**Background**

A home-goods brand that sells online wants a corded robot that holds itself on a window pane and cleans it while it moves. Its buyers have high, outward-facing or many windows and don't want to lean out or climb. Most returns in this trade come from robots that lose their hold, smear the glass or arrive broken.

**Goals**

- Clean upright panes from 400 × 400 mm, indoors and outdoors, dry or damp, at 0 to 40 °C.
- Press on the glass with at least five times the robot's own weight in work.
- After a mains failure, stay on the glass for 20 minutes, pressed with at least three times its weight.
- Carry 50 ml of water and wet the glass by itself. Refilling needs no dismantling.
- Let the user take off the cleaning cloths for washing, without tools.
- Obey the brand's infrared remote from either side of the glass, and start and stop without it.

**Constraints**

- At most 330 × 160 mm on the glass and 85 mm high. At most 1.3 kg without water.
- Supply: the stocked 24 V, 5 A adapter, whose 5.5 × 2.1 mm plug has an M8 × 0.75 locking nut. About 80 W in normal work.
- A 4 mm safety rope must tie on at either end and stay clear of moving parts.
- The packed robot must survive a drop of 800 mm on any face.
- 100,000 a year. Factory cost at most 38 US dollars, without adapter, remote and rope.
- The maker is a plastics moulder with hand assembly lines. Its moulds may carry at most two side slides, and it has no paint line.

---

## What the glass asks for

I allow 1.2 kg with a full tank, which weighs 11.8 N. The robot must then press with 59 N in work and 35 N without mains. The hardest move is a swing about one end while the body lies level, because the weight then pulls on a long arm.

## Holding, moving and scrubbing

**1. Two turning pads clean and drive.** A pair of magnets needs a second half outside, where the user can't reach. Belts beside a fixed pad fit the size, but the pad's friction works against them. At a friction of 0.5, belts must carry 11.8 / 0.5 = 24 N more than the pad just to climb, and the pad is only dragged. With two round pads, one spins and scrubs, and the torque of its friction swings the body about the other. Then they swap. Pads of 131 mm at 164 mm centres make 295 mm overall.

**2. One fan in the middle serves both pads through a duct.** A fan over each drive would isolate leaks, but the drive's cover reaches 52 mm above the glass and the fan stack adds 39 mm. With a 2 mm shell that is 93 mm, over the limit of 85, and it costs a second motor. The price of one fan is that a leak under one pad weakens both.

**3. The cloth seals at its edge.** Only the cloth ring's outer land, from 58 mm radius outward, presses the cloth. At 3.6 kPa each pad gets π × 0.058² × 3,600 = 38 N, so both give 76 N.

**4. The fan has a 70 mm closed impeller at 22,000 rpm.** Its rim runs at 81 m/s, where ρu² is 7.8 kPa, and I count on 46% of that. A 50 mm impeller would need 30,800 rpm for the same rim speed. The brushless motor gives 0.018 N m × 2,304 rad/s = 41 W at the shaft from 55 W, and has its own two ball bearings. Impeller and shroud are glass-filled nylon, welded together. The housing is glass-filled polypropylene, because it carries the warm motor. A jacket leads the exhaust along the motor's can to cool it.

## Turning the pads in 85 mm of height

**5. Worm gearmotors lie flat.** An upright motor with a 38 mm can and a gearhead of some 30 mm, standing 22 mm above the glass, reaches 90 mm. The flat worm unit ends at 49.4 mm, at the top of its motor, and its worm holds the pad without current. Pointed straight at the fan, the motor would run into it. Slanted by 42 degrees, its cover passes the fan housing with about 1 mm to spare.

**6. Torque.**

| Case | Needed at one wheel |
|---|---|
| Scrubbing, friction 0.5 | 0.5 × 38 × 0.06 + 0.1 for the seal = 1.2 N m |
| Scrubbing, friction 0.6 | 1.5 N m |
| Scrubbing, friction 0.8 | 1.9 N m |
| Weight, body level | 11.8 × 0.082 = 0.97 N m |

The gearmotor gives 1.5 N m rated and 2.4 N m peak, at 24 rpm. At a friction of 0.8 the controller slows the fan, but must stop at the 59 N asked: 0.8 × 29.5 × 0.06 + 0.1 = 1.5 N m, just the rated torque. The gearbox's own bushes carry the wheel: at most 38 N of thrust from the suction, with the robot's weight across the shaft.

**7. A steel hub sits in a plastic wheel.** At 2.4 N m the 8 mm shaft's flat bears with some 90 to 100 MPa, which ABS can't take. The hub is sintered stainless steel, moulded into an ABS wheel. Sintering presses the flatted bore directly, without broaching 200,000 hubs a year. One M3 screw with a locking patch holds each wheel.

**8. The cloth clicks off.** It is stretched over an ABS ring with six snap arms, and six pointed dogs find the gaps between the wheel's 24 ribs from any angle. Under the chassis, a sponge ring with a slippery PET facing seals each turning wheel. The 3 mm sponge is squeezed by 27%.

## Water that stays where it belongs

**9. Tank, felt and mister.** The ABS tank lies beside one drive. Felt covers most of its floor and feeds a 16 mm piezo mesh disc in the underside, so water should arrive however the robot lies. The 1.5 mm silicone seats on both sides of the disc close to 1.2 mm, and a screw beside them draws floor and tank together. The filler is 86 mm from the nearer wheel's axis, clear of the 65.5 mm pad radius, so the pads stay on during filling.

## When the mains fails

**10. A battery feeds the fan and the controller.** Four 14500 cells hold 11.1 Wh. At 16,000 rpm the suction falls to (16/22)² of 3.6 kPa, or 1.9 kPa, and presses with 40 N for 22 W. The fan's supply latches itself on, so a controller reset doesn't stop it. But on the battery, the reset's full speed draws 55 / 14.8 = 3.7 A through a 3 A fuse, so that speed must be lowered. Wheels and mister switch off.

**11. Few sensors, for the cost aim.** A gyroscope measures the swing, motor current finds the frame, and a pressure sensor watches the duct. The wheels need no encoders. One infrared receiver looks out through the top window, another through a lens in the underside.

## The body

**12. Shell and chassis are ABS.** Without a paint line, the dark vents and cap are separate pieces. The shell's two permitted slides go to the side vents, and the chassis's two to the rope's exits. At either end the rope comes down a hole, turns on a ramp and leaves through the end wall, 3 mm above the pad. A groove in the underside would need no slide, but there the rope runs only 0.5 mm above the pad, and a slack one can sink onto the turning cloth. Ribs at both ends of the taped battery stop it from sliding lengthwise in a drop.

**13. Leads stay in the frame.** None crosses a turning joint. The wheel motors' leads enter the duct through silicone grommets, and all leads plug into the main board. It must be varnished, because damp exhaust passes it; the model lacks that yet.

## Making, at 100,000 a year

- Injection moulded: the rigid plastic pieces, with draft on deep faces and 1.2 to 2.2 mm main walls. Vents are heat-staked, tank and impeller welded.
- Die-cut: foam, felt, film and flat silicone.
- Pressed in moulds: filler plug and grommets, in silicone.
- Turned: the impeller's brass bush. Sintered: the wheel hubs. Coiled: the button's spring. Etched and soldered: three circuit boards.
- Cut and sewn: microfibre cloths with elastic hems.
- Bought: motors, battery, mister, breather, jack, switch, sensor, connectors and 38 screws.

## Assembly and service

1. Fit the wheel seals, lens and receiver board to the chassis.
2. Lay the duct gasket, screw in the gearmotors from below, and close the inner cover over them.
3. Balance the complete fan and screw it on.
4. Fit mister, tank, battery and main board.
5. Fit the trim, button and jack to the shell, plug in its leads and drive eight screws from below. Add the screw beside the mister.
6. Screw on the wheels, click on the pads and push in the filler plug.

For service, the pads click off, and all eight housing screws can then be reached. The wheels can stay on.

## Check against the brief

- Size: met, 295 × 140 × 73.4 mm of 330 × 160 × 85.
- Mass: to be tested; estimated at 1.1 kg dry.
- Hold in work: to be tested; 76 / 11.8 = 6.4 times the weight.
- Hold without mains: to be tested; 3.4 times, and 11.1 Wh / 22 W = 30 minutes before losses, ageing and cold. The model's notes expect 20 from an aged pack, which leaves nothing for 0 °C, so it needs more capacity. The parked robot needs a friction of 0.3.
- Power: not shown. With one wheel at its rated load, fan 2.3, wheel 0.55, charger 0.25 and the rest 0.15 make 3.25 A, × 24 V = 78 W. The pivot's drive works too, and with both wheels at rated load it is 91 W, so the mean over a pane is to be tested, and the fan slowed if that is too high. Peaks of 4.4 A stay within the adapter's 5 A, and the panel jack takes its plug and locking nut.
- Water: met, about 2,460 mm² × 21.1 mm = 52 ml, less some 1 ml for felt and posts, against 50 ml. Wetting the glass in every position is to be tested. Refilling: met, with the filler 86 - 65.5 = 20 mm outside the pad.
- 400 mm panes: the robot fits either way round; its travel is to be tested. The round pads miss 65.5 × 0.41 = 27 mm at each corner, and the brand has yet to be asked about that.
- Cloth change: no tool needed; the estimated 30 N on and 40 N off are to be tested.
- Remote through the glass, cold and heat, and the drop: to be tested. The packing isn't designed yet.
- Button: drawn, with 0.75 mm of travel; starting and stopping by it are to be tested. Rope: to be tested. It fits at both ends, and its exits begin 18.5 mm above the glass, where the pad ends at 15.5 mm, so 3 mm lie between them, most of it the chassis's floor. The loop holds on 42.5 - 24.5 = 18 mm of end wall, where a groove would leave 22.5 mm to catch a fall, and the pad's edge still stands out past the wall, so a full robot is to be dropped on the rope from either end, and a slack rope tried against the turning pad. If it touches, the exits need a guard.
- Volume: served by moulding and die-cutting.
- Cost: not costed; it must be, against 38 dollars, before release. One fan, brushed wheel motors and no encoders serve it.

Weak spots: wet friction decides everything, so it must be measured before release, and the cloth or suction changed if it falls short. At 0.5 the scrubbing pad's 1.14 N m barely exceeds the 0.97 N m of weight, and its sideways drag takes part of that, so the pivot's drive must help. One leaking pad weakens both, which can drop the robot. So the controller turns the swing back and sounds an alarm as soon as the duct's suction falls short of what the fan's speed should give; the threshold has to be found by tests, with air let in under each pad in turn. The fan's noise is unknown.

design.py (build123d, millimetres) builds the pieces and their assembly, and ends with product, the parts list, where each made piece names the folder of its shop programs. Its other words: bodies: what moves as one, the first standing still; joins: how the copies of a body hold; joints: a tree, each at 0 in the pose drawn; stops: copies that meet at the end of a range; followers: pushed along until they touch; springs: their two ends; cables: drawn only; order: each copy with the way it comes from, and how far; show: about six seconds of the product at work; stands: false if it is held, hung or bolted down; mounted: what a wall, door or bench holds; yearly: how many are made in a year; spec: the ratings, loads, sizes and flows of such a product; drives: what moves each axis; tools: tool points with their payload; tolerances: datums, sizes and fits that matter, by piece. Part 1 of 2:

FILE: design.py
"""Twin-disc window cleaning robot.

Pieces are built in the robot's own frame: X along the body toward the lamp end, Y across, Z away from the glass.
"""
from functools import cache
from math import asin, atan, atan2, cos, degrees, hypot, radians, sin, sqrt, tan

from build123d import *


# ---- Body
BODY_L = 291
BODY_W = 140
END_R, END_X = BODY_W / 2, (BODY_L - BODY_W) / 2
BASE_Z, STEP_Z, SEAM_Z, BAND_Z, CROWN_Z = 16, 23, 32, 41, 73
WHEEL_X, PAD_D, PAD_H, PAD_EDGE_R, PAD_SIDE_R = 82, 131, 15.5, 5, 30
WALL, DRAFT, PIN_DRAFT = 2, 1, 0.5
FLOOR_Z = BASE_Z + WALL

# ---- Screw bosses for 2.9 and 2.2 mm thread-forming screws, and holes for M3
BOSS_D, PILOT_D, CLEAR_D, EAR_D = 6, 2.2, 3.4, 8
SMALL_BOSS_D, SMALL_PILOT_D, SMALL_CLEAR_D = 4.8, 1.7, 2.7

# ---- Shell
SHELL_T = 2.2
BAND = [(SEAM_Z, 0), (BAND_Z - 0.4, 0.2), (BAND_Z + 0.2, 0.9), (CROWN_Z + 1, 3.7)]  # height, inset from the outline
FLANK = [(SEAM_Z - 1, -3.5), (56.5, 5.6), (CROWN_Z + 2, 42)]
FLANK_BULGE, FLANK_R = 0.9, 9
DOME_LONG_R, DOME_CROSS_R = 750, 140
SHOULDER_Z, SHOULDER_R = 58, 800
WAIST_X, WAIST_Y, WAIST_Z, SCOOP_R, SCOOP_LEAN = 5, 28.5, 70, 175, 22
SPINE_R, FOOT_R = 3.5, 3
# End recesses: foot of the step, run-out, depth at the step, half widths at both places.
LAMP_RECESS, JACK_RECESS = (69, 123, 2.2, 19, 34), (-49, -119, 2.5, 19.5, 33)
RECESS_SIDE_LEAN, RECESS_STEP_LEAN, RECESS_R = 58, 30, 4
AIR_SLOT_L, AIR_SLOTS = 28, [(LAMP_RECESS[0], 2), (JACK_RECESS[0], 5)]  # one in each step: x, width
SOUND_CENTRES, SOUND_RADII, SOUND_ARC, SOUND_COUNT, SOUND_D = (64, -61), (54, 58.5), 60, 15, 1.8
ROPE_X, ROPE_D, ROPE_BOSS_W, NOTCH_W, NOTCH_Z = 139, 5, 9, 10, 42.5
ROPE_EXIT_W, ROPE_EXIT_Z, ROPE_RAMP = 5.6, (18.5, 24.5), 3
LIP_H, LIP_INSET, LIP_PLAY = 2.5, 1.25, 0.15
POST_Z, POST_D, WELL_D = 40, 9.4, 6.4
POSTS = [(10, 57), (72, 57), (129, 26), (121, -36), (66, -57), (-10, -57), (-72, -57), (-121, 36)]

# ---- Trim
WINDOW_X, WINDOW_CORNER_X, WINDOW_END_X, WINDOW_NEAR_W, WINDOW_FAR_W = 73, 105.5, 111, 30, 48
WINDOW_PROUD, WINDOW_SINK, WINDOW_LEDGE = 0.8, 1, 3
VENT_L, VENT_Z, VENT_END_Z, VENT_TOP_Z = 97, 59.4, 63.6, 68
VENT_PROUD, VENT_SINK = 0.2, 1.1
GILL_COUNT, GILL_PITCH, GILL_L, GILL_W, GILL_FAN, GILL_AT = 5, 8.7, 5.4, 2.4, 9, Pos(2, 63.2)
BROW_L, BROW_W, BROW_PROUD = 64, 1.1, 0.7
GATE_PIN_D, GATE_PIN_Y = 2, WAIST_Y - 0.5
STUD_X, STUD_Z, STUD_D, STUD_HEAD_D, STUD_HEAD_H = 37, 62, 2.4, 4, 1
CAP_D, CAP_SEAT_Z, CAP_EDGE_H, CAP_H, CAP_DISH_D = 30, CROWN_Z - 1.7, 1.4, 2.1, 37
LABEL_X, LABEL_L, LABEL_W, LABEL_T = -59, 11, 32, 0.5
BUTTON_X, BUTTON_SEAT_Z, BUTTON_D, SURROUND_D, SURROUND_H = -80, 66, 10.2, 14.5, 1.8
SLEEVE_D, SLEEVE_L, BUTTON_FLANGE_T, BUTTON_T, STEM_D, STEM_L = 13, 2.4, 1.2, 1.4, 2.6, 0.1
BUTTON_GAP, SWITCH_TRAVEL = 0.5, 0.25  # the gap takes up the scatter of shell, surround, button and switch
BUTTON_TRAVEL, BUTTON_TOP = BUTTON_GAP + SWITCH_TRAVEL, SURROUND_H + 0.1
SPRING_D, SPRING_WIRE, SPRING_COILS, SPRING_FREE = 5.2, 0.4, 4, 7.5
JACK_X, JACK_THREAD, JACK_DISH_L, JACK_DISH_W, JACK_DISH_DEPTH = -101, 8, 10, 13.5, 0.6
JACK_SEAT_Z, JACK_WALL, JACK_WELL_D = 62.6, 2.6, 12.4  # the well takes the plug's locking nut

# ---- Wheel drives: 46 x 32 worm gearbox with a 385 motor, shaft on Z, motor toward +X
DRIVE_SLANT, DRIVE_Z = 42, 22
DRIVES = [Rot(0, 0, turn) * Pos(WHEEL_X, 0) * Rot(0, 0, 180 - DRIVE_SLANT) for turn in (0, 180)]
BOX_L, BOX_W, BOX_H, BOX_BACK, BOX_BOSS_H, BOX_PILOT_D = 46, 32, 21.5, 15, 2, 12
BOX_HOLES = [(x, y) for x in (-9, 24) for y in (-9, 9)]
CAN_D, CAN_L, CAN_Y, CAN_Z, LUG_L, LUG_Y = 27.7, 38, -2.5, 13.5, 4.2, 10
CAN_X = BOX_L - BOX_BACK
SHAFT_D, SHAFT_FLAT, SHAFT_L, FLAT_L = 8, 7, 14, 12
PEDESTAL_D, COLLAR_D, COLLAR_Z = 9.6, 15.4, 23.5
PORT_RADII, PORT_ANGLES, PORT_ARC = (18, 34), (185, 208), 20

# ---- Wheels, rings and cloths
CLOTH_T, HEM_R, ELASTIC_D = 3, 52, 2
RIM_R, RIM_LAND, WHEEL_TOP_Z, PILOT_Z, RIM_Z, RIB_Z = 48, (45, 46.8), 13.6, 10, 6.6, 3.5
WHEEL_BOSS_D, WHEEL_WINDOW_RADII, WHEEL_RIBS, RIB_T, WHEEL_WEBS = 19.5, (13, 33), 24, 1.2, 4
HUB_D, HUB_FLATS, HUB_Z, HUB_TOP_Z, HUB_PLAY, HUB_LEAD = 11.4, 14, 6.2, 19.5, 0.03, 1.4
LAND_R, LAND_RELIEF, LEDGE_R, LEDGE_Z, RING_TOP_Z = 58, 0.7, 42.8, 5.6, 12
PIPS, PIP_R, PIP_H = 48, 59.2, 0.8
SNAPS, SNAP_W, SNAP_T, SNAP_PLAY, SNAP_TOP_Z, BARB = 6, 5, 1, 0.15, 15.2, 0.6
DOG_R, DOG_PLAY, DOG_FLANK_Z, DOG_TOP_Z = 41, 0.25, 6.2, 11.2
SEAL_RADII, SEAL_T, SEAL_SINK, FACING_T = (36, 39), 3, 0.3, 0.5  # squeezed by 27%
RIM_SEAL_RADII, RIM_SEAL_T = (44.3, 48.4), 1.5  # squeezed by 33%

# ---- Suction duct and inner cover
DECK_Z, DECK_TOP_Z, SKIRT_Z, COVER_T = 26, 28, 20, 1.8
GASKET_W, GASKET_T, GROOVE_W, GROOVE_LIP, GROOVE_Z = 4, 3, 4.3, 1.1, 21.5
DUCT_BACK, DUCT_SIDE, DUCT_END, DUCT_INNER, DUCT_FAN = -18.5, 19, 77, 13.2, 17
HUMP_Z, TUNNEL_R, LUG_BOX_Z = 47.8, 14.4, 41.5
GROMMET_W, GROMMET_TOP_W, GROMMET_H, GROMMET_T, GROMMET_SQUEEZE = 7.4, 5, 5.2, 4.2, 0.2
CORE_D, CORE_Y, CORE_H = 1.3, 1, 3  # a gearmotor's two cores in their grommet
COVER_EARS = [(DUCT_BACK - 5.4, 0, 0), (42, -DUCT_SIDE - 5.4, 90)]  # on a drive: x, y, way to the wall
TAP_XY, TAP_D, TAP_L, BAFFLE_ANGLE, BAFFLE_RADII = (68, -23.2), 3.2, 6, 226, (18, 32.8)

# ---- Fan
FAN_CASE_D, FAN_TOP_Z, FAN_EAR_R, FAN_EAR_ANGLES, FAN_EAR_T = 80, 44, 46.3, (-20, 95, 160, 275), 3.5
FAN_MOTOR_D, FAN_MOTOR_L, FAN_PILOT_D, FAN_HOLES_Y, FAN_LEAD_Z = 36, 23, 13, 12.5, 63.3
FAN_SHAFT_D, FAN_SHAFT_END_D = 5, 4
JACKET_D, JACKET_T, JACKET_Z, EXHAUST_ARC, VANES, VANE_R, VANE_H = 40, 1.6, 61, 50, 6, 15.5, 1.6
IMPELLER_D, EYE_D, PLATE_T, SHROUD_Z, SHROUD_T, BLADE_H, BLADES, BLADE_T = 70, 26, 1.5, 29.9, 1.8, 5.5, 9, 1.2
BLADE_SINK, WELD_SINK, WELD_BITE, BALANCE_RADII, BALANCE_H = 0.4, 0.4, 0.15, (30, 34), 0.5
BLADE_ARC = [(14.5, 0), (24, -25), (34, -44)]  # radius, angle: curved backward
BACK_Z = SHROUD_Z + SHROUD_T + BLADE_H
BUSH_D, BUSH_L, BUSH_Z, BUSH_BORE, BUSH_CHAMFER = 7, 8, 31.5, 3.98, 0.2

# ---- Water
TANK_PLAN = [(-8.5, 63), (-86, 63), (-105, 54), (-105, 29), (-36, 29), (-18, 47), (-8.5, 47)]
TANK_T, TANK_TOP_Z, TANK_GATE_X, RIDGE_W, RIDGE_H = 1.5, 51, -55, 0.7, 0.35
TANK_EARS = [(-3, 57, 180), (-110.5, 42, 0)]  # x, y, way to the wall
CLAMP_XY, CLAMP_Z, CLAMP_PAD_D, CLAMP_WELL_D = (-49, 53), 19.6, 8.4, 5  # the screw beside the mister, in line with it and the nearer ear
BREATHER_XY, BREATHER_HOLE, BREATHER_D, BREATHER_T = (-60, 46), 2, 10, 0.3
MISTER_XY, MISTER_D, MISTER_T, MISTER_LEAD_ANGLE, SEAT_BORE, SEAT_T, SEAT_GAP = (-33.5, 54.3), 16, 0.6, -45, 9, 1.5, 1.2
WICK_PLAN = [(-21, 63), *TANK_PLAN[1:5], (-21, 44)]
WICK_XY, WICK_INSET, WICK_T, WICK_PLUG_D, WICK_PLUG_L, WICK_POSTS = (-63, 46), 2.8, 2, 8.6, 10, [(-42, 38), (-92, 44)]
FILLER_XY, FILLER_BORE, FILLER_Z, SPIGOT_D, FILLER_SEAT_D = (-16, 55), 9, 17.5, 11.4, 15  # 86 mm from the nearer wheel's axis
PLUG_HEAD_D, PLUG_L, PLUG_TAB_L, PLUG_TAB_W = 13, 5, 11, 7

# ---- Battery: four 14500 cells, beside the jack end's drive
PACK_L, PACK_W, PACK_AT, TAPE_T = 53, 29, (4.5, -38.5), 1

# ---- Boards
BOARD_T, MAIN_Z = 1.6, 52
MAIN_PLAN = [(32.5, -32), (48, -37), (98, -37), (112, -25), (112, 25), (98, 37), (48, 37), (32.5, 32)]
MAIN_SCREWS, MAIN_POST_D = [(107, 20.5), (107, -20.5), (52, -32.5)], 6.8
TUNNEL_REST_X, FAN_REST_X, REST_D = 45, 34.5, 2.4
# Pitch, body beyond the end pins, body before and behind the pin row, height, height with its plug, pin, hole: JST XH and PH.
SERIES = {"XH": (2.5, 2.45, 2.35, 3.4, 7, 9.8, 0.64, 1), "PH": (2, 1.95, 1.7, 2.8, 6, 8, 0.5, 0.75)}
SOCKETS = {
    "supply": ("XH", 5, 39, 14.8), "battery": ("XH", 3, 39, -12.6), "fan": ("XH", 4, 39, 0),
    "wheel A": ("PH", 2, 49, 17.3), "wheel B": ("PH", 2, 49, -7), "mister": ("PH", 2, 49, 7),
    "button": ("PH", 3, 39, 27.3), "receiver": ("PH", 4, 39, -24),
}
SENSOR_PITCH, SENSOR_ROWS, SENSOR_H, SENSOR_PORT_L = 2.54, 7.62, 4, 6
TUBE_Z = (DECK_TOP_Z + 0.5, MAIN_Z - SENSOR_H - 0.5)
SWITCH_H, SWITCH_BODY_H = 4.3, 3.5
SWITCH_BOARD_Z = BUTTON_SEAT_Z - SLEEVE_L - BUTTON_FLANGE_T - STEM_L - BUTTON_GAP - SWITCH_H - BOARD_T
SPRING_Z = (SWITCH_BOARD_Z + BOARD_T + SWITCH_BODY_H, BUTTON_SEAT_Z + BUTTON_TOP - BUTTON_T)
SWITCH_BOARD, SWITCH_BOARD_SHIFT, SWITCH_SCREWS, SWITCH_LEADS = (21, 34), 2.5, [(0, 13), (0, -13)], [(10, y) for y in (-2.5, 0, 2.5)]
RECEIVER_XY, RECEIVER_Z, RECEIVER_BOARD = (30, -53), 24.5, (40, 16)
RECEIVER_SCREWS, RECEIVER_LEADS = [(-16, 2), (16, -2)], [(8.5, y) for y in (-3.75, -1.25, 1.25, 3.75)]
LEAD_HOLE = 0.9
LENS_XY, LENS_L, LENS_W, LENS_T = (26, -53), 14, 8, 1.2


# ---------------------------------------------------------------- Shapes that many pieces use
def peg(d, tip, root, draft=PIN_DRAFT):
    """A round boss or core pin on the Z axis: d across at its tip, growing toward its root."""
    length = abs(root - tip)
    seat = Plane((0, 0, tip), x_dir=(1, 0, 0), z_dir=(0, 0, root - tip))
    if not draft:
        return Solid.make_cylinder(d / 2, length, seat)
    return Solid.make_cone(d / 2, d / 2 + length * tan(radians(draft)), length, seat)


def rod(d, z0, z1):
    return peg(d, z0, z1, 0)


def stack(outline, rows):
    """A solid ruled through one outline, grown by so much at each height: rows of (z, growth)."""
    return Solid.make_loft([Pos(0, 0, z) * outline(grow).faces()[0].outer_wire() for z, grow in rows], ruled=True)


def drafted(outline, tip, root, grow=0, draft=DRAFT):
    """A prism that has the outline's size at its tip and widens toward its root."""
    return stack(outline, sorted([(tip, grow), (root, grow + abs(root - tip) * tan(radians(draft)))]))


def oblong(x0, x1, y0, y1, r=0):
    """The outline of a rectangle between these limits, with round corners."""
    def outline(grow):
        with BuildSketch() as plan:
            with Locations(((x0 + x1) / 2, (y0 + y1) / 2)):
                Rectangle(x1 - x0 + 2 * grow, y1 - y0 + 2 * grow)
            if r:
                fillet(plan.vertices(), r + grow)
        return plan.sketch
    return outline


def tongue(length, width):
    """The outline of a round-ended strip from the origin along +X."""
    def outline(grow):
        with BuildSketch() as plan:
            with Locations((length / 2, 0)):
                SlotCenterToCenter(length, width + 2 * grow)
        return plan.sketch
    return outline


def rounded(corners):
    """The outline of a polygon whose corners (x, y, radius) are rounded."""
    def outline(grow):
        with BuildSketch() as plan:
            Polygon(*[(x, y) for x, y, _ in corners], align=None)
            for x, y, r in corners:
                fillet(plan.vertices().sort_by_distance((x, y))[0], r)
            if grow:
                offset(amount=grow)
        return plan.sketch
    return outline


def polar(r, angle):
    return r * cos(radians(angle)), r * sin(radians(angle))


def sector(radii, arc, r=1.5):
    """A slot between two radii, centred on +X."""
    with BuildSketch() as plan:
        Circle(radii[1])
        Circle(radii[0], mode=Mode.SUBTRACT)
        Polygon((0, 0), polar(2 * radii[1], -arc / 2), polar(2 * radii[1], arc / 2), align=None, mode=Mode.INTERSECT)
        fillet(plan.vertices(), r)
    return plan.sketch


def turned(spots):
    return [Pos(x, y) * Rot(0, 0, angle) for x, y, angle in spots]


def on_drive(x, y, drive=0):
    """Where a point of a drive's own plan lies in the robot's."""
    p = (DRIVES[drive] * Pos(x, y)).position
    return p.X, p.Y


# ---------------------------------------------------------------- The shell's surfaces
def oval(grow, bulge=0):
    """The body's outline in plan; with a bulge its sides are long arcs."""
    r, lean = END_R + grow, 2 * atan(bulge / END_X)
    x, y = END_X + r * sin(lean), r * cos(lean)
    with BuildSketch() as plan:
        with BuildLine():
            for s in (1, -1):
                ThreePointArc((s * x, -s * y), (s * (END_X + r), 0), (s * x, s * y))
                if bulge:
                    ThreePointArc((s * x, s * y), (0, s * (r + bulge)), (-s * x, s * y))
                else:
                    Line((s * x, s * y), (-s * x, s * y))
        make_face()
    return plan.sketch


def dome_z(x, y=0):
    return CROWN_Z - DOME_LONG_R + sqrt(DOME_LONG_R**2 - x**2) - DOME_CROSS_R + sqrt(DOME_CROSS_R**2 - y**2)


@cache
def dome(t=0):
    """All that lies more than t under the shell's doubly curved top."""
    r, half, sweep = DOME_CROSS_R - t, END_R + 8, 13
    rise = sqrt(r**2 - half**2)
    edge = CROWN_Z - DOME_CROSS_R + rise
    pivot = Axis((0, 0, CROWN_Z - DOME_LONG_R), (0, 1, 0))
    with BuildPart() as body:
        with BuildSketch(Plane.YZ):
            with BuildLine():
                Bezier((-half, edge), (0, CROWN_Z - DOME_CROSS_R + r**2 / rise), (half, edge), weights=[1, rise / r, 1])  # an arc of radius r
                Polyline((half, edge), (half, BASE_Z), (-half, BASE_Z), (-half, edge))
            make_face()
        revolve(axis=pivot, revolution_arc=2 * sweep)
    return body.part.rotate(pivot, -sweep)


def recess_tip(recess):
    """A recess's floor is the dome, tipped by this move about the line where the recess runs out."""
    step, run_out, depth, *_ = recess
    hinge = Pos(run_out, 0, dome_z(run_out))
    return hinge * Rot(0, degrees(atan(depth / (step - run_out))), 0) * hinge.inverse()


def recess_floor(recess, t=0):
    return recess_tip(recess) * dome(t)


def on_floor(recess, x):
    """The place on a recess's centre line near x, with Z square to the floor."""
    return recess_tip(recess) * Pos(x, 0, dome_z(x)) * Rot(0, degrees(asin(x / DOME_LONG_R)), 0)


def end_recess(recess, t=0):
    """The wedge that is taken from the top at either end."""
    step, run_out, depth, near, far = recess
    way, length, past = (1 if step > 0 else -1), abs(run_out - step), 16
    fall = atan((dome_z(step) - depth - dome_z(run_out)) / length)
    seat = Plane((step, 0, dome_z(step) - depth), x_dir=(way * cos(fall), 0, -sin(fall)), z_dir=(way * sin(fall), 0, cos(fall)))

    def outline(height):
        back, side = [height * tan(radians(a)) + t / cos(radians(a)) for a in (RECESS_STEP_LEAN, RECESS_SIDE_LEAN)]
        half = lambda x: near + side + (far - near) * x / length
        with BuildSketch() as plan:
            Polygon((-back, -half(-back)), (length + past, -half(length + past)), (length + past, half(length + past)), (-back, half(-back)), align=None)
            fillet(plan.vertices(), RECESS_R + t + 0.4 * height)
        return plan.sketch

    with BuildPart() as tool:
        add(seat.location * stack(outline, [(-7, -7), (7, 7)]))
        add(recess_floor(recess, t), mode=Mode.SUBTRACT)
    return tool.part


def scoop(t=0):
    """The cone whose side is the vent's wall on +Y, or lies t inside it; the waist is at the origin."""
    lean, top = tan(radians(SCOOP_LEAN)), CROWN_Z + 6
    r = SCOOP_R + t / cos(radians(SCOOP_LEAN))
    seat = Plane((0, WAIST_Y + SCOOP_R, 0), x_dir=(0, 1, 0), z_dir=(0, 0, 1))
    return Solid.make_cone(r - WAIST_Z * lean, r + (top - WAIST_Z) * lean, top, seat)


SIDES = [Pos(WAIST_X, 0) * Rot(0, 0, turn) for turn in (0, 180)]


@cache
def shell_skin(t=0):
    """The shell as one solid, t under its outer face."""
    with BuildPart() as roof:
        add(dome(t))
        with Locations(*SIDES):
            add(scoop(t), mode=Mode.SUBTRACT)
        top = roof.faces().filter_by(GeomType.REVOLUTION).sort_by(Axis.Z)[-1]
        fillet(top.edges().sort_by(SortBy.LENGTH)[-2:], SPINE_R - t)
        with BuildSketch(Plane.YZ):
            with Locations((0, SHOULDER_Z - SHOULDER_R)):
                Circle(SHOULDER_R - t)
            with Locations((0, SHOULDER_Z)):
                Rectangle(BODY_W + 6, 2 * (SHOULDER_Z - STEP_Z), mode=Mode.INTERSECT)
        extrude(amount=BODY_L / 2 + 3, both=True)
        shoulders = roof.faces().filter_by(lambda f: f.geom_type == GeomType.CYLINDER and abs(f.radius - SHOULDER_R + t) < 0.01)
        fillet([e for f in shoulders for e in f.edges().filter_by(GeomType.BSPLINE)], FOOT_R)
    with BuildPart() as flank:
        rows = [(z - t * down, -inset - t * inward) for (z, inset), down, inward in zip(FLANK, (0.34, 0.7, 0.9), (0.94, 0.81, 0.45))]
        add(stack(lambda grow: oval(grow, FLANK_BULGE), rows))
        fillet(flank.edges().filter_by(lambda e: abs(e.center().Z - rows[1][0]) < 0.01), FLANK_R - t)
    with BuildPart() as skin:
        add(stack(oval, [(z - t / 2, -inset - t) for z, inset in BAND]))
        add(flank.part, mode=Mode.INTERSECT)
        add(roof.part, mode=Mode.INTERSECT)
        add([end_recess(LAMP_RECESS, t), end_recess(JACK_RECESS, t)], mode=Mode.SUBTRACT)
        with PolarLocations(ROPE_X, 2):
            add(drafted(tongue(20, NOTCH_W), NOTCH_Z - t, CROWN_Z, t, 2), mode=Mode.SUBTRACT)
    return skin.part


def window_plan(grow):
    with BuildSketch() as plan:
        with BuildLine():
            Polyline((WINDOW_CORNER_X, WINDOW_FAR_W / 2), (WINDOW_X, WINDOW_NEAR_W / 2), (WINDOW_X, -WINDOW_NEAR_W / 2), (WINDOW_CORNER_X, -WINDOW_FAR_W / 2))
            ThreePointArc((WINDOW_CORNER_X, -WINDOW_FAR_W / 2), (WINDOW_END_X, 0), (WINDOW_CORNER_X, WINDOW_FAR_W / 2))
        make_face()
        if grow:
            offset(amount=grow, kind=Kind.INTERSECTION)
        fillet(plan.vertices(), 2)
    return plan.sketch


def vent_face(grow):
    """The vent's outline, seen from the side."""
    x, low, end, top = VENT_L / 2 + grow, VENT_Z - grow, VENT_END_Z + grow, VENT_TOP_Z + grow
    with BuildSketch() as plan:
        with BuildLine():
            Polyline((x, end), (x, low), (-x, low), (-x, end))
            ThreePointArc((-x, end), (0, top), (x, end))
        make_face()
        fillet(plan.vertices(), 1.9 + grow)
    return plan.sketch


def stud_face(d):
    with BuildSketch() as plan:
        with Locations((STUD_X, STUD_Z), (-STUD_X, STUD_Z)):
            Circle(d / 2)
    return plan.sketch


def gill_face():
    """The vent's slots, fanned out toward the top."""
    with BuildSketch() as plan:
        for k in range(-(GILL_COUNT // 2), GILL_COUNT // 2 + 1):
            with Locations(GILL_AT * Pos(k * GILL_PITCH, 0)):
                SlotOverall(GILL_L, GILL_W, rotation=90 - k * GILL_FAN)
    return plan.sketch


def brow_face():
    """The raised strip along the vent's top edge."""
    with BuildSketch() as plan:
        add(vent_face(-0.1))
        add(vent_face(-0.1 - BROW_W), mode=Mode.SUBTRACT)
        with Locations((0, VENT_TOP_Z)):
            Rectangle(BROW_L, VENT_TOP_Z - VENT_Z, mode=Mode.INTERSECT)
    return plan.sketch


def into_wall(face, deep, shallow=None):
    """An outline seen from +Y, carried into the vent's wall to a depth, from outside or from a lesser depth."""
    with BuildPart() as tool:
        extrude(Plane.XZ * face, amount=END_R, dir=(0, 1, 0))
        add(scoop(deep), mode=Mode.INTERSECT)
        if shallow is not None:
            add(scoop(shallow), mode=Mode.SUBTRACT)
    return tool.part


def outward(x, y):
    """The way from a point to the body's nearest wall."""
    return degrees(atan2(y, x - max(-END_X, min(END_X, x))))


# ---------------------------------------------------------------- Shell and trim
LABEL_SEAT = on_floor(JACK_RECESS, LABEL_X) * Pos(0, 0, 0.1)


@cache
def make_shell():
    switch_seat, gills = SWITCH_BOARD_Z + BOARD_T, GILL_COUNT // 2 * GILL_PITCH + GILL_W
    with BuildPart() as fittings:
        with Locations(*turned((x, y, outward(x, y)) for x, y in POSTS)):
            add(peg(BOSS_D, POST_Z, CROWN_Z))
            add(drafted(oblong(2, 14, -0.5, 0.5), POST_Z + 1.5, CROWN_Z, draft=PIN_DRAFT))
        with Locations((WAIST_X, 0)):
            add(peg(CAP_DISH_D - 2, CAP_SEAT_Z - WALL, CROWN_Z, 30))
        with Locations((BUTTON_X, 0)):
            add(peg(SURROUND_D + 3, BUTTON_SEAT_Z - SHELL_T, CROWN_Z, 15))
            with Locations(*SWITCH_SCREWS):
                add(peg(SMALL_BOSS_D, switch_seat, CROWN_Z))
        with Locations((JACK_X, 0)):
            add(peg(JACK_WELL_D + 3, JACK_SEAT_Z - JACK_WALL, CROWN_Z, 8))
        add(shell_skin(SHELL_T / 2), mode=Mode.INTERSECT)
    with BuildPart() as shell:
        add(shell_skin())
        add(shell_skin(SHELL_T), mode=Mode.SUBTRACT)
        add(drafted(oval, SEAM_Z + LIP_H + 0.2, SEAM_Z - 1, LIP_PLAY - LIP_INSET - 0.05), mode=Mode.SUBTRACT)
        add(fittings.part)
        roofs = [SHOULDER_Z if abs(x) > END_X else SHOULDER_Z - 2 for x, _ in POSTS]
        add([Pos(x, y) * peg(PILOT_D, roof - SHELL_T - 0.3, POST_Z) for (x, y), roof in zip(POSTS, roofs)], mode=Mode.SUBTRACT)
        with BuildPart():  # bosses of the rope holes
            with PolarLocations(ROPE_X, 2):
                add(drafted(tongue(10, ROPE_BOSS_W), SEAM_Z, NOTCH_Z - 1.2))
            add(stack(oval, [(SEAM_Z - 1, -0.6), (NOTCH_Z, -1.6)]), mode=Mode.INTERSECT)
        with PolarLocations(ROPE_X, 2):
            add(peg(ROPE_D, NOTCH_Z + 1, SEAM_Z), mode=Mode.SUBTRACT)
        # Lamp window: rebate and opening
        with BuildPart(mode=Mode.SUBTRACT):
            add(stack(window_plan, [(POST_Z, 0.15), (CROWN_Z, 0.15)]))
            add(recess_floor(LAMP_RECESS, WINDOW_SINK), mode=Mode.SUBTRACT)
        add(stack(window_plan, [(POST_Z, -WINDOW_LEDGE), (CROWN_Z, -WINDOW_LEDGE)]), mode=Mode.SUBTRACT)
        # Side vents: rebate, opening and stud holes
        with Locations(*SIDES):
            add(into_wall(vent_face(0.1), VENT_SINK), mode=Mode.SUBTRACT)
            add(into_wall(GILL_AT * oblong(-gills, gills, -GILL_L / 2, GILL_L / 2, 1)(0.2), SHELL_T + 1), mode=Mode.SUBTRACT)
            add(into_wall(stud_face(STUD_D + 0.2), SHELL_T + 1), mode=Mode.SUBTRACT)
        # Air slots beside the window and the label, and the arcs of small holes
        with BuildSketch(Plane.XY.offset(SHOULDER_Z - 6)):
            for x, width in AIR_SLOTS:
                with Locations((x, 0)):
                    RectangleRounded(width, AIR_SLOT_L, 0.8)
            for x in SOUND_CENTRES:
                for r in SOUND_RADII:
                    with Locations((x, 0)), PolarLocations(r, SOUND_COUNT, 180 * (x < 0) - SOUND_ARC / 2, SOUND_ARC, endpoint=True):
                        Circle(SOUND_D / 2)
        extrude(amount=CROWN_Z - SHOULDER_Z + 7, mode=Mode.SUBTRACT)
        # Seats of label, cap, button and jack
        add(LABEL_SEAT * drafted(oblong(-LABEL_L / 2, LABEL_L / 2, -LABEL_W / 2, LABEL_W / 2, 1), 0, -1.6, 0.1, 15))
        with Locations((WAIST_X, 0)):
            add(rod(CAP_D + 0.3, CAP_SEAT_Z, CROWN_Z + 1), mode=Mode.SUBTRACT)
            add(peg(CAP_D, CAP_SEAT_Z + 0.45, CROWN_Z + 0.3, degrees(atan((CAP_DISH_D - CAP_D) / 2 / 1.1))), mode=Mode.SUBTRACT)
        with Locations((BUTTON_X, 0)):
            add([rod(SURROUND_D + 0.9, BUTTON_SEAT_Z, CROWN_Z), rod(SLEEVE_D + 0.1, switch_seat, CROWN_Z)], mode=Mode.SUBTRACT)
            with Locations(*SWITCH_SCREWS):
                add(peg(SMALL_PILOT_D, BUTTON_SEAT_Z - WALL, switch_seat), mode=Mode.SUBTRACT)
        add(on_floor(JACK_RECESS, JACK_X) * drafted(tongue(JACK_DISH_L, JACK_DISH_W), -JACK_DISH_DEPTH, 0.8, draft=50), mode=Mode.SUBTRACT)
        with Locations((JACK_X, 0)):
            add([peg(JACK_WELL_D, JACK_SEAT_Z, CROWN_Z, DRAFT), rod(JACK_THREAD + 0.3, MAIN_Z, CROWN_Z)], mode=Mode.SUBTRACT)
    return shell.part


def make_lamp_window():
    with BuildPart() as window:
        add(stack(window_plan, [(POST_Z, 0), (CROWN_Z, 0)]))
        add(recess_floor(LAMP_RECESS, -WINDOW_PROUD), mode=Mode.INTERSECT)
        add(recess_floor(LAMP_RECESS, WINDOW_SINK), mode=Mode.SUBTRACT)
    return window.part


GATE_PIN = Plane((GILL_AT.position.X - GILL_PITCH / 2, GATE_PIN_Y, GILL_AT.position.Y), z_dir=(0, 1, 0)).location


def make_vent(staked=True):
    """The curved grille. As moulded, its two studs are long and have no heads."""
    with BuildPart() as vent:
        add(into_wall(vent_face(0), VENT_SINK, -VENT_PROUD))
        add(into_wall(brow_face(), VENT_SINK / 2, -BROW_PROUD))
        extrude(Plane.XZ * gill_face(), amount=END_R, dir=(0, 1, 0), mode=Mode.SUBTRACT)
        add(GATE_PIN * peg(GATE_PIN_D, 0, 2.6, 3))  # the gate's scar lies on this pin, clear of the shell
        if staked:
            add(into_wall(stud_face(STUD_D), SHELL_T + STUD_HEAD_H / 2, VENT_SINK / 2))
            add(into_wall(stud_face(STUD_HEAD_D), SHELL_T + STUD_HEAD_H, SHELL_T))
        else:
            add(into_wall(stud_face(STUD_D), SHELL_T + STUD_HEAD_H * (STUD_HEAD_D / STUD_D) ** 2, VENT_SINK / 2))
    return vent.part


def make_centre_cap():
    r, rise = CAP_D / 2, CAP_H - CAP_EDGE_H
    with BuildPart() as cap:
        with BuildSketch(Plane.XZ):
            with BuildLine():
                Polyline((0, CAP_H), (0, 0), (r, 0), (r, CAP_EDGE_H))
                RadiusArc((0, CAP_H), (r, CAP_EDGE_H), (r**2 + rise**2) / (2 * rise))
            make_face()
        revolve(axis=Axis.Z)
    return cap.part


def make_label():
    with BuildPart() as label:
        with BuildSketch():
            RectangleRounded(LABEL_L, LABEL_W, 1)
        extrude(amount=LABEL_T)
    return label.part


def make_button_surround():
    with BuildPart() as ring:
        add([rod(SURROUND_D, 0, SURROUND_H), rod(SLEEVE_D, -SLEEVE_L, 0)])
        fillet(ring.edges().group_by(Axis.Z)[-1], 0.6)
        chamfer(ring.edges().group_by(Axis.Z)[0], 0.3)
        add(peg(BUTTON_D + 0.4, SURROUND_H, -SLEEVE_L), mode=Mode.SUBTRACT)
    return ring.part


def make_button():
    top, flange = BUTTON_TOP, -SLEEVE_L - BUTTON_FLANGE_T
    with BuildPart() as button:
        add([peg(BUTTON_D - 0.1, top, -SLEEVE_L), rod(SLEEVE_D - 0.4, flange, -SLEEVE_L)])
        fillet(button.edges().group_by(Axis.Z)[-1], 0.6)
        add(peg(BUTTON_D - 2.8, top - BUTTON_T, flange), mode=Mode.SUBTRACT)
        add(peg(STEM_D, flange - STEM_L, top - 1))  # stem over the switch
    return button.part


def make_button_spring():
    """Stands on the switch's body, and holds the button out with 1 N"""
    return flat_ring(SPRING_D, SPRING_D - 2 * SPRING_WIRE, SPRING_Z[1] - SPRING_Z[0])


# ---------------------------------------------------------------- Chassis and duct
def duct_corners():
    """The middle of the duct's wall: round both drives and the fan."""
    plan = [(DUCT_BACK, DUCT_SIDE, 5.5), (DUCT_BACK, -DUCT_SIDE, 5.5), (DUCT_END, -DUCT_SIDE, 9), (DUCT_END, DUCT_INNER, 6)]
    half = [(*on_drive(x, y), r) for x, y, r in plan]
    top, trunk = half[3][1], -half[0][1]
    half += [(-DUCT_FAN, top, 10), (-DUCT_FAN - top + trunk, trunk, 10)]
    return half + [(-x, -y, r) for x, y, r in half]


duct = rounded(duct_corners())
COVER_SCREWS = [drive * ear for drive in DRIVES for ear in turned(COVER_EARS)]
FAN_SCREWS = turned((*polar(FAN_EAR_R, angle), angle + 180) for angle in FAN_EAR_ANGLES)
TANK_SCREWS = turned(TANK_EARS)
RECEIVER_PLACE = Pos(*RECEIVER_XY, RECEIVER_Z + BOARD_T) * Rot(180, 0, 0)
RECEIVER_BOSSES = [(RECEIVER_XY[0] + x, RECEIVER_XY[1] - y) for x, y in RECEIVER_SCREWS]
PACK_PLACE = DRIVES[1] * Pos(*PACK_AT)
MAIN_CORE_D, MAIN_CORE_Z = 3.8, MAIN_Z - 11


def lens_plan(grow):
    return oblong(-LENS_L / 2, LENS_L / 2, -LENS_W / 2, LENS_W / 2, 3)(grow)


def filler_trough(grow=0):
    """The filler's hollow in the underside, open to the side so that spilt water runs off."""
    return Pos(*FILLER_XY) * Rot(0, 0, 90) * drafted(tongue(END_R - FILLER_XY[1], PLUG_HEAD_D + 1), FILLER_Z + grow, BASE_Z - 1, grow, 5)


@cache
def make_chassis():
    outer = [(BASE_Z, -2), (STEP_Z - 0.3, -1.1), (STEP_Z + 0.3, -0.2), (SEAM_Z, 0)]
    inner = [(FLOOR_Z, -3.8), (STEP_Z, -3.1), (STEP_Z + 2, -2.45), (SEAM_Z + LIP_H + 1, -2.3)]
    with BuildPart() as room:
        add(stack(oval, inner))
        fillet(room.edges().group_by(Axis.Z)[0], 1)
    with BuildPart() as chassis:
        add(stack(oval, outer))
        fillet(chassis.edges().group_by(Axis.Z)[0], 2.5)
        with BuildPart():  # lip, broken at the rope bosses
            add(drafted(oval, SEAM_Z + LIP_H, SEAM_Z, -LIP_INSET - 0.05))
            with PolarLocations(ROPE_X, 2):
                add(drafted(tongue(10, ROPE_BOSS_W + 0.6), SEAM_Z, SEAM_Z + LIP_H), mode=Mode.SUBTRACT)
        add(room.part, mode=Mode.SUBTRACT)
        with BuildPart():
            with PolarLocations(ROPE_X, 2):
                add(drafted(tongue(10, ROPE_BOSS_W), SEAM_Z, FLOOR_Z - 0.5))
            add(stack(oval, [(BASE_Z, -3), (SEAM_Z + 1, -1.4)]), mode=Mode.INTERSECT)
        # Groove for the duct gasket
        with BuildPart():
            for outside in (GROOVE_W / 2 + GROOVE_LIP, -GROOVE_W / 2):
                add(drafted(duct, GROOVE_Z, FLOOR_Z, outside))
                add(drafted(duct, GROOVE_Z, FLOOR_Z, outside - GROOVE_LIP, -DRAFT), mode=Mode.SUBTRACT)
        # Bosses and posts
        with Locations(*COVER_SCREWS, *FAN_SCREWS, *TANK_SCREWS):
            add(peg(BOSS_D, DECK_Z, FLOOR_Z))
            add(peg(PILOT_D, FLOOR_Z - 0.2, DECK_Z), mode=Mode.SUBTRACT)
        with Locations(*POSTS):
            add(peg(POST_D, POST_Z, FLOOR_Z))
            add([peg(WELL_D, POST_Z - WALL, BASE_Z), rod(CLEAR_D, POST_Z - WALL, POST_Z)], mode=Mode.SUBTRACT)
        with Locations(*MAIN_SCREWS):
            add(peg(MAIN_POST_D - 0.6, MAIN_Z, FLOOR_Z))
            add([peg(PILOT_D, MAIN_Z - 9, MAIN_Z), peg(MAIN_CORE_D - 0.4, MAIN_CORE_Z, BASE_Z)], mode=Mode.SUBTRACT)
        low, high = ROPE_EXIT_Z
        with PolarLocations(ROPE_X, 2):  # the rope turns on a ramp and leaves through the end wall, above the turning pad; a side slide forms the exit
            add(peg(ROPE_D, high - 1, SEAM_Z), mode=Mode.SUBTRACT)
            add(stack(lambda out: Pos(out, 0) * tongue(10, ROPE_EXIT_W)(0), [(low, ROPE_RAMP), (low + ROPE_RAMP, 0), (high, 0)]), mode=Mode.SUBTRACT)
        # Seats of the gearmotors, suction ports and grooves for the wheel seals
        with Locations(*DRIVES):
            add(peg(COLLAR_D, COLLAR_Z, FLOOR_Z))
            with Locations(*[Rot(0, 0, degrees(atan2(y, x))) for x, y in BOX_HOLES[:2]]):
                add(drafted(oblong(0, hypot(*BOX_HOLES[0]), -3, 3), DRIVE_Z - 0.5, FLOOR_Z))
            with Locations(*BOX_HOLES):
                add(peg(PEDESTAL_D, DRIVE_Z, FLOOR_Z))
                add([peg(WELL_D, DRIVE_Z - WALL, BASE_Z), rod(CLEAR_D, DRIVE_Z - WALL, DRIVE_Z)], mode=Mode.SUBTRACT)
            add(peg(BOX_PILOT_D + 0.2, COLLAR_Z, BASE_Z), mode=Mode.SUBTRACT)
            add(peg(BOX_PILOT_D, COLLAR_Z - 0.5, COLLAR_Z, 45), mode=Mode.SUBTRACT)
        with Locations(Pos(WHEEL_X, 0) * Rot(0, 0, BAFFLE_ANGLE)):  # keeps the ports' wet jet off the pressure tap
            add(drafted(oblong(*BAFFLE_RADII, -0.55, 0.55), DECK_Z - 0.5, FLOOR_Z, draft=PIN_DRAFT))
        with BuildSketch(Plane.XY.offset(BASE_Z)):
            with PolarLocations(WHEEL_X, 2), Locations(*[Rot(0, 0, angle) for angle in PORT_ANGLES]):
                add(sector(PORT_RADII, PORT_ARC))
            with Locations(MISTER_XY):
                Circle(SEAT_BORE / 2)
            with Locations(LENS_XY):
                add(lens_plan(0.1))
        extrude(amount=WALL, mode=Mode.SUBTRACT)
        with BuildSketch(Plane.XY.offset(BASE_Z)):
            with PolarLocations(WHEEL_X, 2):
                Circle(SEAL_RADII[1] + 0.3)
                Circle(SEAL_RADII[0] - 0.3, mode=Mode.SUBTRACT)
        extrude(amount=SEAL_SINK, mode=Mode.SUBTRACT)
        # Collar of the mister, with a gap for its leads
        with BuildPart():
            with Locations(MISTER_XY):
                add(peg(MISTER_D + 2.8, FLOOR_Z + 4.5, FLOOR_Z))
                add(peg(MISTER_D + 0.4, FLOOR_Z, FLOOR_Z + 4.5), mode=Mode.SUBTRACT)
                add(Rot(0, 0, MISTER_LEAD_ANGLE) * drafted(oblong(0, MISTER_D, -2, 2), FLOOR_Z, FLOOR_Z + 4.5), mode=Mode.SUBTRACT)
        with Locations(CLAMP_XY):  # seat of the screw that draws floor and tank together on the mister's seats
            add(peg(CLAMP_PAD_D, CLAMP_Z, FLOOR_Z))
            add([peg(CLAMP_WELL_D, FLOOR_Z, BASE_Z), rod(SMALL_CLEAR_D, FLOOR_Z, CLAMP_Z)], mode=Mode.SUBTRACT)
        # Filler: raised floor, trough and the hole for the tank's spigot
        with BuildPart():
            with Locations(Pos(*FILLER_XY) * Rot(0, 0, 90)):
                add(drafted(tongue(END_R - FILLER_XY[1], FILLER_SEAT_D + 2.2), FILLER_Z + WALL, FLOOR_Z - 0.5))
            add(stack(oval, [(BASE_Z, -3.2), (STEP_Z, -2.2)]), mode=Mode.INTERSECT)
        add([filler_trough(), Pos(*FILLER_XY) * rod(SPIGOT_D + 0.6, BASE_Z, FILLER_Z + WALL)], mode=Mode.SUBTRACT)
        with Locations(*RECEIVER_BOSSES):
            add(peg(SMALL_BOSS_D, RECEIVER_Z, FLOOR_Z))
            add(peg(SMALL_PILOT_D, FLOOR_Z, RECEIVER_Z), mode=Mode.SUBTRACT)
        # Battery cradle
        with Locations(PACK_PLACE), PolarLocations(PACK_L / 2 + 1, 2):
            add(drafted(oblong(-0.5, 0.5, -6, 6), FLOOR_Z + 6, FLOOR_Z))
    return chassis.part


def make_duct_gasket():
    with BuildPart() as gasket:
        with BuildSketch():
            add(duct(GASKET_W / 2))
            add(duct(-GASKET_W / 2), mode=Mode.SUBTRACT)
        extrude(amount=GASKET_T)
    return gasket.part


def hump(t=0):
    """The room over one gearmotor, grown by t: gearbox, motor tunnel and a low box for the lugs."""
    can_end, root = CAN_X + CAN_L + 0.7, DECK_Z - 1 + t
    with BuildPart() as box:
        add(drafted(oblong(-BOX_BACK - 0.6, CAN_X + 0.6, -BOX_W / 2 - 0.6, BOX_W / 2 + 0.6, 2), HUMP_Z + t, root, t))
        fillet(box.edges().group_by(Axis.Z)[-1], 0.8 + t)
    with BuildPart() as tunnel:
        add(drafted(oblong(CAN_X - 3, can_end, CAN_Y - TUNNEL_R + 0.2, CAN_Y + TUNNEL_R - 0.2), DRIVE_Z + CAN_Z + TUNNEL_R + t, root, t, PIN_DRAFT))
        fillet(tunnel.edges().group_by(Axis.Z)[-1].sort_by(SortBy.LENGTH)[-2:], TUNNEL_R - 1 + t)
    with BuildPart() as lugs:
        add(drafted(oblong(can_end - 8, DUCT_END - 2.4, CAN_Y - LUG_Y - 2, CAN_Y + LUG_Y + 2, 3), LUG_BOX_Z + t, root, t))
        fillet(lugs.edges().group_by(Axis.Z)[-1], 0.5 + t / 2)
    return [box.part, tunnel.part, lugs.part]


GROMMET_PLACE = Plane((DUCT_END - GROMMET_T / 2, CAN_Y, SKIRT_Z), x_dir=(0, 1, 0), z_dir=(1, 0, 0)).location


def wedge(grow=0):
    """The grommet's outline, which the notch in the cover's skirt closes on."""
    with BuildSketch() as plan:
        Polygon(*[(side * (width / 2 + grow), y) for side, width, y in (
            (-1, GROMMET_W, 0), (1, GROMMET_W, 0), (1, GROMMET_TOP_W, GROMMET_H + grow), (-1, GROMMET_TOP_W, GROMMET_H + grow))], align=None)
        fillet(plan.vertices().group_by(Axis.Y)[-1], 1.2 + grow)
    return plan.sketch


def make_grommet():
    """Threaded on the gearmotor's lead before that is soldered on. It stands on the gasket, and the cover comes down over it"""
    with BuildPart() as grommet:
        with BuildSketch():
            add(wedge())
            with Locations((CORE_Y, CORE_H), (-CORE_Y, CORE_H)):
                Circle(CORE_D / 2, mode=Mode.SUBTRACT)
        extrude(amount=GROMMET_T)
    return grommet.part


@cache
def make_inner_cover():
    half, spigot = COVER_T / 2, FAN_CASE_D - 2 * WALL - 0.3
    with BuildPart() as cover:
        add(stack(duct, [(SKIRT_Z, half - 0.1), (DECK_Z, half), (DECK_TOP_Z, half - 0.05)]))
        with BuildSketch(Plane.XY.offset(DECK_Z)):
            with Locations(*COVER_SCREWS, *FAN_SCREWS):
                add(tongue(6, EAR_D)(0))
        extrude(amount=DECK_TOP_Z - DECK_Z)
        with Locations(*DRIVES):
            add(hump(COVER_T))
            with Locations((CAN_X - BOX_L / 2, 0, HUMP_Z + COVER_T)):  # grid of ribs on the gearbox's roof
                with GridLocations(11, 0, 3, 1):
                    Box(1, BOX_W - 3, 1.2)
                with GridLocations(0, 11, 1, 3):
                    Box(BOX_L - 12, 1, 1.2)
        with Locations(on_drive(TUNNEL_REST_X, CAN_Y)):
            add(peg(REST_D, MAIN_Z, MAIN_Z - 2))
        add(stack(duct, [(SKIRT_Z, 0.1 - half), (DECK_Z, -half)]), mode=Mode.SUBTRACT)
        with Locations(*DRIVES):
            add(hump(), mode=Mode.SUBTRACT)
        for drive in DRIVES:  # notches for the motors' leads
            extrude(drive * GROMMET_PLACE * wedge(-GROMMET_SQUEEZE), amount=GROMMET_T, mode=Mode.SUBTRACT)
        with BuildSketch(Plane.XY.offset(DECK_TOP_Z)):  # spigot for the fan housing
            Circle(spigot / 2)
            Circle(spigot / 2 - 1.2, mode=Mode.SUBTRACT)
        extrude(amount=1.2)
        chamfer(cover.edges().filter_by(GeomType.CIRCLE).filter_by(lambda e: abs(e.radius - spigot / 2) < 0.01).sort_by(Axis.Z)[-1], 0.3)
        add(rod(EYE_D + 3.6, DECK_Z, DECK_TOP_Z), mode=Mode.SUBTRACT)
        with Locations(*COVER_SCREWS, *FAN_SCREWS):
            add(rod(CLEAR_D, DECK_Z, DECK_TOP_Z), mode=Mode.SUBTRACT)
        with Locations(TAP_XY):  # nipple for the pressure tube
            add(peg(TAP_D, DECK_TOP_Z + TAP_L, DECK_TOP_Z))
            add(peg(1.2, DECK_TOP_Z + TAP_L, DECK_Z), mode=Mode.SUBTRACT)
    return cover.part


def make_underside_lens():
    with BuildPart() as lens:
        add(stack(lens_plan, [(BASE_Z + 0.1, 0), (FLOOR_Z, 0)]))
        add(stack(lens_plan, [(FLOOR_Z, 1.8), (FLOOR_Z + LENS_T, 1.8)]))
        add(drafted(lens_plan, BASE_Z + 0.1 + LENS_T, FLOOR_Z + LENS_T, -LENS_T - 0.05), mode=Mode.SUBTRACT)
    return lens.part


# ---------------------------------------------------------------- Fan
def make_fan_housing():
    """Vanes under the roof lead all the exhaust inward, and a jacket leads it up along the motor's can to cool it"""
    with BuildPart() as room:
        add(peg(FAN_CASE_D - 2 * WALL - 0.4, FAN_TOP_Z - WALL, DECK_TOP_Z, DRAFT))
        fillet(room.edges().group_by(Axis.Z)[-1], 1.5)
    with BuildPart() as housing:
        add(peg(FAN_CASE_D - 0.5, FAN_TOP_Z, DECK_TOP_Z, DRAFT))
        fillet(housing.edges().group_by(Axis.Z)[-1], 3.5)
        with Locations(*FAN_SCREWS):
            add(drafted(tongue(6, EAR_D - 0.4), DECK_TOP_Z + FAN_EAR_T, DECK_TOP_Z))
            add(peg(CLEAR_D, DECK_TOP_Z, DECK_TOP_Z + FAN_EAR_T), mode=Mode.SUBTRACT)
        add(room.part, mode=Mode.SUBTRACT)
        add(peg(JACKET_D + 2 * JACKET_T, JACKET_Z, FAN_TOP_Z, PIN_DRAFT + 0.1))
        add(peg(JACKET_D, FAN_TOP_Z, JACKET_Z, PIN_DRAFT + 0.1), mode=Mode.SUBTRACT)
        with PolarLocations(0, VANES):  # the vanes, and over each a rib that steadies the motor
            add(drafted(oblong(VANE_R, FAN_CASE_D / 2 - WALL + 0.4, -0.7, 0.7), FAN_TOP_Z - WALL - VANE_H, FAN_TOP_Z - 0.5))
            add(drafted(oblong(FAN_MOTOR_D / 2 + 0.35, JACKET_D / 2 + 0.8, -0.55, 0.55), JACKET_Z - 3, FAN_TOP_Z, draft=PIN_DRAFT + 0.1))
        with PolarLocations(FAN_REST_X, 2):  # rest under the main board's sockets
            add(peg(REST_D, MAIN_Z, FAN_TOP_Z))
        with BuildSketch(Plane.XY.offset(FAN_TOP_Z)):
            Circle(FAN_PILOT_D / 2 + 0.1)
            with Locations((0, FAN_HOLES_Y), (0, -FAN_HOLES_Y)):
                Circle(CLEAR_D / 2)
            with PolarLocations(0, VANES, 180 / VANES):
                add(sector((FAN_MOTOR_D / 2 - 0.2, JACKET_D / 2 - 0.1), EXHAUST_ARC, 0.8))
        extrude(amount=-WALL, mode=Mode.SUBTRACT)
    return housing.part


def blade(grow):
    with BuildSketch() as plan:
        with BuildLine(mode=Mode.PRIVATE):
            arc = ThreePointArc(*[polar(r, angle) for r, angle in BLADE_ARC])
        SlotArc(arc, BLADE_T + 2 * grow)
    return plan.sketch

def make_impeller():
    with BuildPart() as impeller:
        add(rod(IMPELLER_D, BACK_Z, BACK_Z + PLATE_T))
        add(peg(BUSH_D + 3.6, BUSH_Z + 0.8, BACK_Z, 5))
        with PolarLocations(0, BLADES):
            add(drafted(blade, SHROUD_Z + SHROUD_T - BLADE_SINK, BACK_Z, -0.05, PIN_DRAFT))
        add(rod(BUSH_D, BUSH_Z, BUSH_Z + BUSH_L), mode=Mode.SUBTRACT)
    return impeller.part


def make_impeller_shroud():
    """Each blade stands on a step in its groove, and shears into the narrow part below as it is welded"""
    top = SHROUD_Z + SHROUD_T
    with BuildPart() as shroud:
        add([rod(IMPELLER_D, SHROUD_Z, top), peg(EYE_D + 2.4, DECK_Z, SHROUD_Z, DRAFT)])
        add(peg(EYE_D - 0.1, DECK_Z, top, DRAFT), mode=Mode.SUBTRACT)
        with Locations((0, 0, SHROUD_Z - BALANCE_H)):  # stock for balancing
            add(flat_ring(2 * BALANCE_RADII[1], 2 * BALANCE_RADII[0], BALANCE_H))
        for grow, depth in ((0.02, BLADE_SINK), (-0.05 - WELD_BITE, BLADE_SINK + WELD_SINK)):
            with BuildSketch(Plane.XY.offset(top)), PolarLocations(0, BLADES):
                add(blade(grow))
            extrude(amount=-depth, mode=Mode.SUBTRACT)
    return shroud.part


def make_impeller_bush():
    """Knurled outside, and reamed for a press fit up to the shoulder of the motor's shaft"""
    with BuildPart() as bush:
        add(rod(BUSH_D, 0, BUSH_L))
        add(rod(BUSH_BORE, 0, BUSH_L), mode=Mode.SUBTRACT)
        chamfer(bush.edges().filter_by(GeomType.CIRCLE).group_by(Axis.Z)[-1], BUSH_CHAMFER)
    return bush.part


# ---------------------------------------------------------------- Wheels and pads
def shaft_section(grow):
    """The gearmotor's 8 mm shaft with its flat."""
    with BuildSketch() as plan:
        Circle(SHAFT_D / 2 + grow)
        with Locations((SHAFT_FLAT - SHAFT_D / 2 + grow, 0)):
            Rectangle(SHAFT_D, 2 * SHAFT_D, align=(Align.MIN, Align.CENTER), mode=Mode.SUBTRACT)
    return plan.sketch


def hub_collar(grow=0):
    with BuildSketch() as plan:
        RegularPolygon(HUB_FLATS / 2 + grow, 6, major_radius=False)
        fillet(plan.vertices(), 1 + grow)
    return plan.sketch


def hub_room():
    with BuildPart() as room:
        extrude(Pos(0, 0, HUB_Z) * hub_collar(), amount=WHEEL_TOP_Z - WALL - HUB_Z)
        add(rod(HUB_D, HUB_Z, HUB_TOP_Z))
    return room.part


def make_wheel_hub():
    """Steel takes the 90 MPa that the shaft's flat bears with at peak torque, and the screw's clamp"""
    with BuildPart() as hub:
        add(hub_room())
        extrude(Pos(0, 0, DRIVE_Z - SHAFT_L) * shaft_section(HUB_PLAY), amount=SHAFT_L, mode=Mode.SUBTRACT)
        add(peg(2 * SHAFT_FLAT - SHAFT_D, HUB_TOP_Z - HUB_LEAD, HUB_TOP_Z, 45), mode=Mode.SUBTRACT)
        add(rod(CLEAR_D, HUB_Z, HUB_TOP_Z), mode=Mode.SUBTRACT)
    return hub.part


def wheel_rib(inner, top):
    """Its lower edge is round, so that the ring's dogs slip off it."""
    with BuildPart() as rib:
        add(drafted(oblong(inner, RIM_LAND[0] + 0.6, -RIB_T / 2, RIB_T / 2), RIB_Z, top, draft=0.6))
        fillet(rib.edges().group_by(Axis.Z)[0].sort_by(SortBy.LENGTH)[-2:], 0.45 * RIB_T)
    return rib.part


@cache
def make_wheel():
    """The rim's cone spreads the ring's snap arms, which hook over its top edge wherever they stand"""
    web_z, (eye, window), (land_in, land_out) = WHEEL_TOP_Z - WALL, WHEEL_WINDOW_RADII, RIM_LAND
    with BuildPart() as wheel:
        with BuildSketch(Plane.XZ) as section:
            Polygon((window, WHEEL_TOP_Z), (window + 0.15, web_z - 3), (window + 1.5, web_z - 3), (window + 1.6, web_z), (land_in - 0.1, web_z),
                    (land_in, RIM_Z), (land_out, RIM_Z), (RIM_R - 0.06, PILOT_Z), (RIM_R, WHEEL_TOP_Z), align=None)
            fillet(section.vertices().sort_by_distance((land_in, web_z))[0], 1.2)
        revolve(axis=Axis.Z)
        add([rod(2 * eye, web_z, WHEEL_TOP_Z), peg(WHEEL_BOSS_D, RIB_Z, WHEEL_TOP_Z, 1.5)])
        # Webs close every third window, and carry the torque from the boss to the rim
        with BuildSketch(Plane.XY.offset(web_z)), PolarLocations(0, WHEEL_WEBS, 360 / WHEEL_RIBS):
            add(sector((eye - 2, window + 1.2), 2 * 360 / WHEEL_RIBS, 0.2))
        extrude(amount=WALL)
        with BuildPart():  # every second rib reaches the boss
            with PolarLocations(0, WHEEL_RIBS // 2):
                add(wheel_rib(WHEEL_BOSS_D / 2 - 0.8, WHEEL_TOP_Z))
            with PolarLocations(0, WHEEL_RIBS // 2, 360 / WHEEL_RIBS):
                add(wheel_rib(window + 0.9, web_z))
            # A step that stops on the ring's ledge under suction, and room for the rim seal
            for r, top in ((LEDGE_R - 0.4, LEDGE_Z + 0.1), (RIM_SEAL_RADII[0] - 0.3, RIM_Z)):
                add(flat_ring(2 * RIM_R, 2 * r, top), mode=Mode.SUBTRACT)
        underside = wheel.edges().filter_by_position(Axis.Z, web_z - 0.01, web_z + 0.01).filter_by(GeomType.CIRCLE, reverse=True)
        fillet(underside.sort_by(SortBy.LENGTH)[-2 * WHEEL_WEBS:], WALL / 2)  # where the webs meet their ribs
        add([hub_room(), peg(7.6, HUB_Z, RIB_Z, DRAFT)], mode=Mode.SUBTRACT)
    return wheel.part


def pad_body(t=0):
    """The round-edged disc of a pad, t under the cloth's outer face."""
    with BuildPart() as disc:
        with BuildSketch(Plane.XZ) as section:
            with Locations((0, PAD_H / 2)):
                Rectangle(PAD_D / 2 - PAD_SIDE_R, PAD_H - 2 * t, align=(Align.MIN, Align.CENTER))
            with Locations((PAD_D / 2 - PAD_SIDE_R, PAD_H / 2)):
                Circle(PAD_SIDE_R - t)
                Rectangle(PAD_D, PAD_H - 2 * t, mode=Mode.INTERSECT)
            fillet(section.vertices().group_by(Axis.X)[-1], PAD_EDGE_R - t)
        revolve(axis=Axis.Z)
    return disc.part


RING_R = PAD_D / 2 - CLOTH_T
SNAP_R = RIM_R + SNAP_PLAY
BARB_Z = WHEEL_TOP_Z + BARB - SNAP_PLAY


def barb_room():
    """The taper of one snap arm, carried down through the ledge."""
    return drafted(oblong(SNAP_R - 1.4, RIM_R + 3, -SNAP_W / 2, SNAP_W / 2), SNAP_TOP_Z, 0, -0.1, 3.5)


def dog():
    """Fills the slot between two ribs of the wheel; its pointed top turns the ring into place from any angle."""
    foot = CLOTH_T + LAND_RELIEF
    with BuildPart() as tooth:
        for r in (DOG_R - 1, LEDGE_R + 1):
            half = r * tan(radians(180 / WHEEL_RIBS)) - RIB_T / 2 - DOG_PLAY
            with BuildSketch(Plane.YZ.offset(r)) as gable:
                Polygon((-half, foot), (half, foot), (half - 0.05, DOG_FLANK_Z), (0, DOG_TOP_Z), (0.05 - half, DOG_FLANK_Z), align=None)
                fillet(gable.vertices().sort_by(Axis.Y)[-1], 0.4)
        loft(ruled=True)
        add(peg(2 * LEDGE_R, DOG_TOP_Z, foot, DRAFT), mode=Mode.INTERSECT)
        add(peg(2 * DOG_R, foot, DOG_TOP_Z, DRAFT), mode=Mode.SUBTRACT)
    return tooth.part
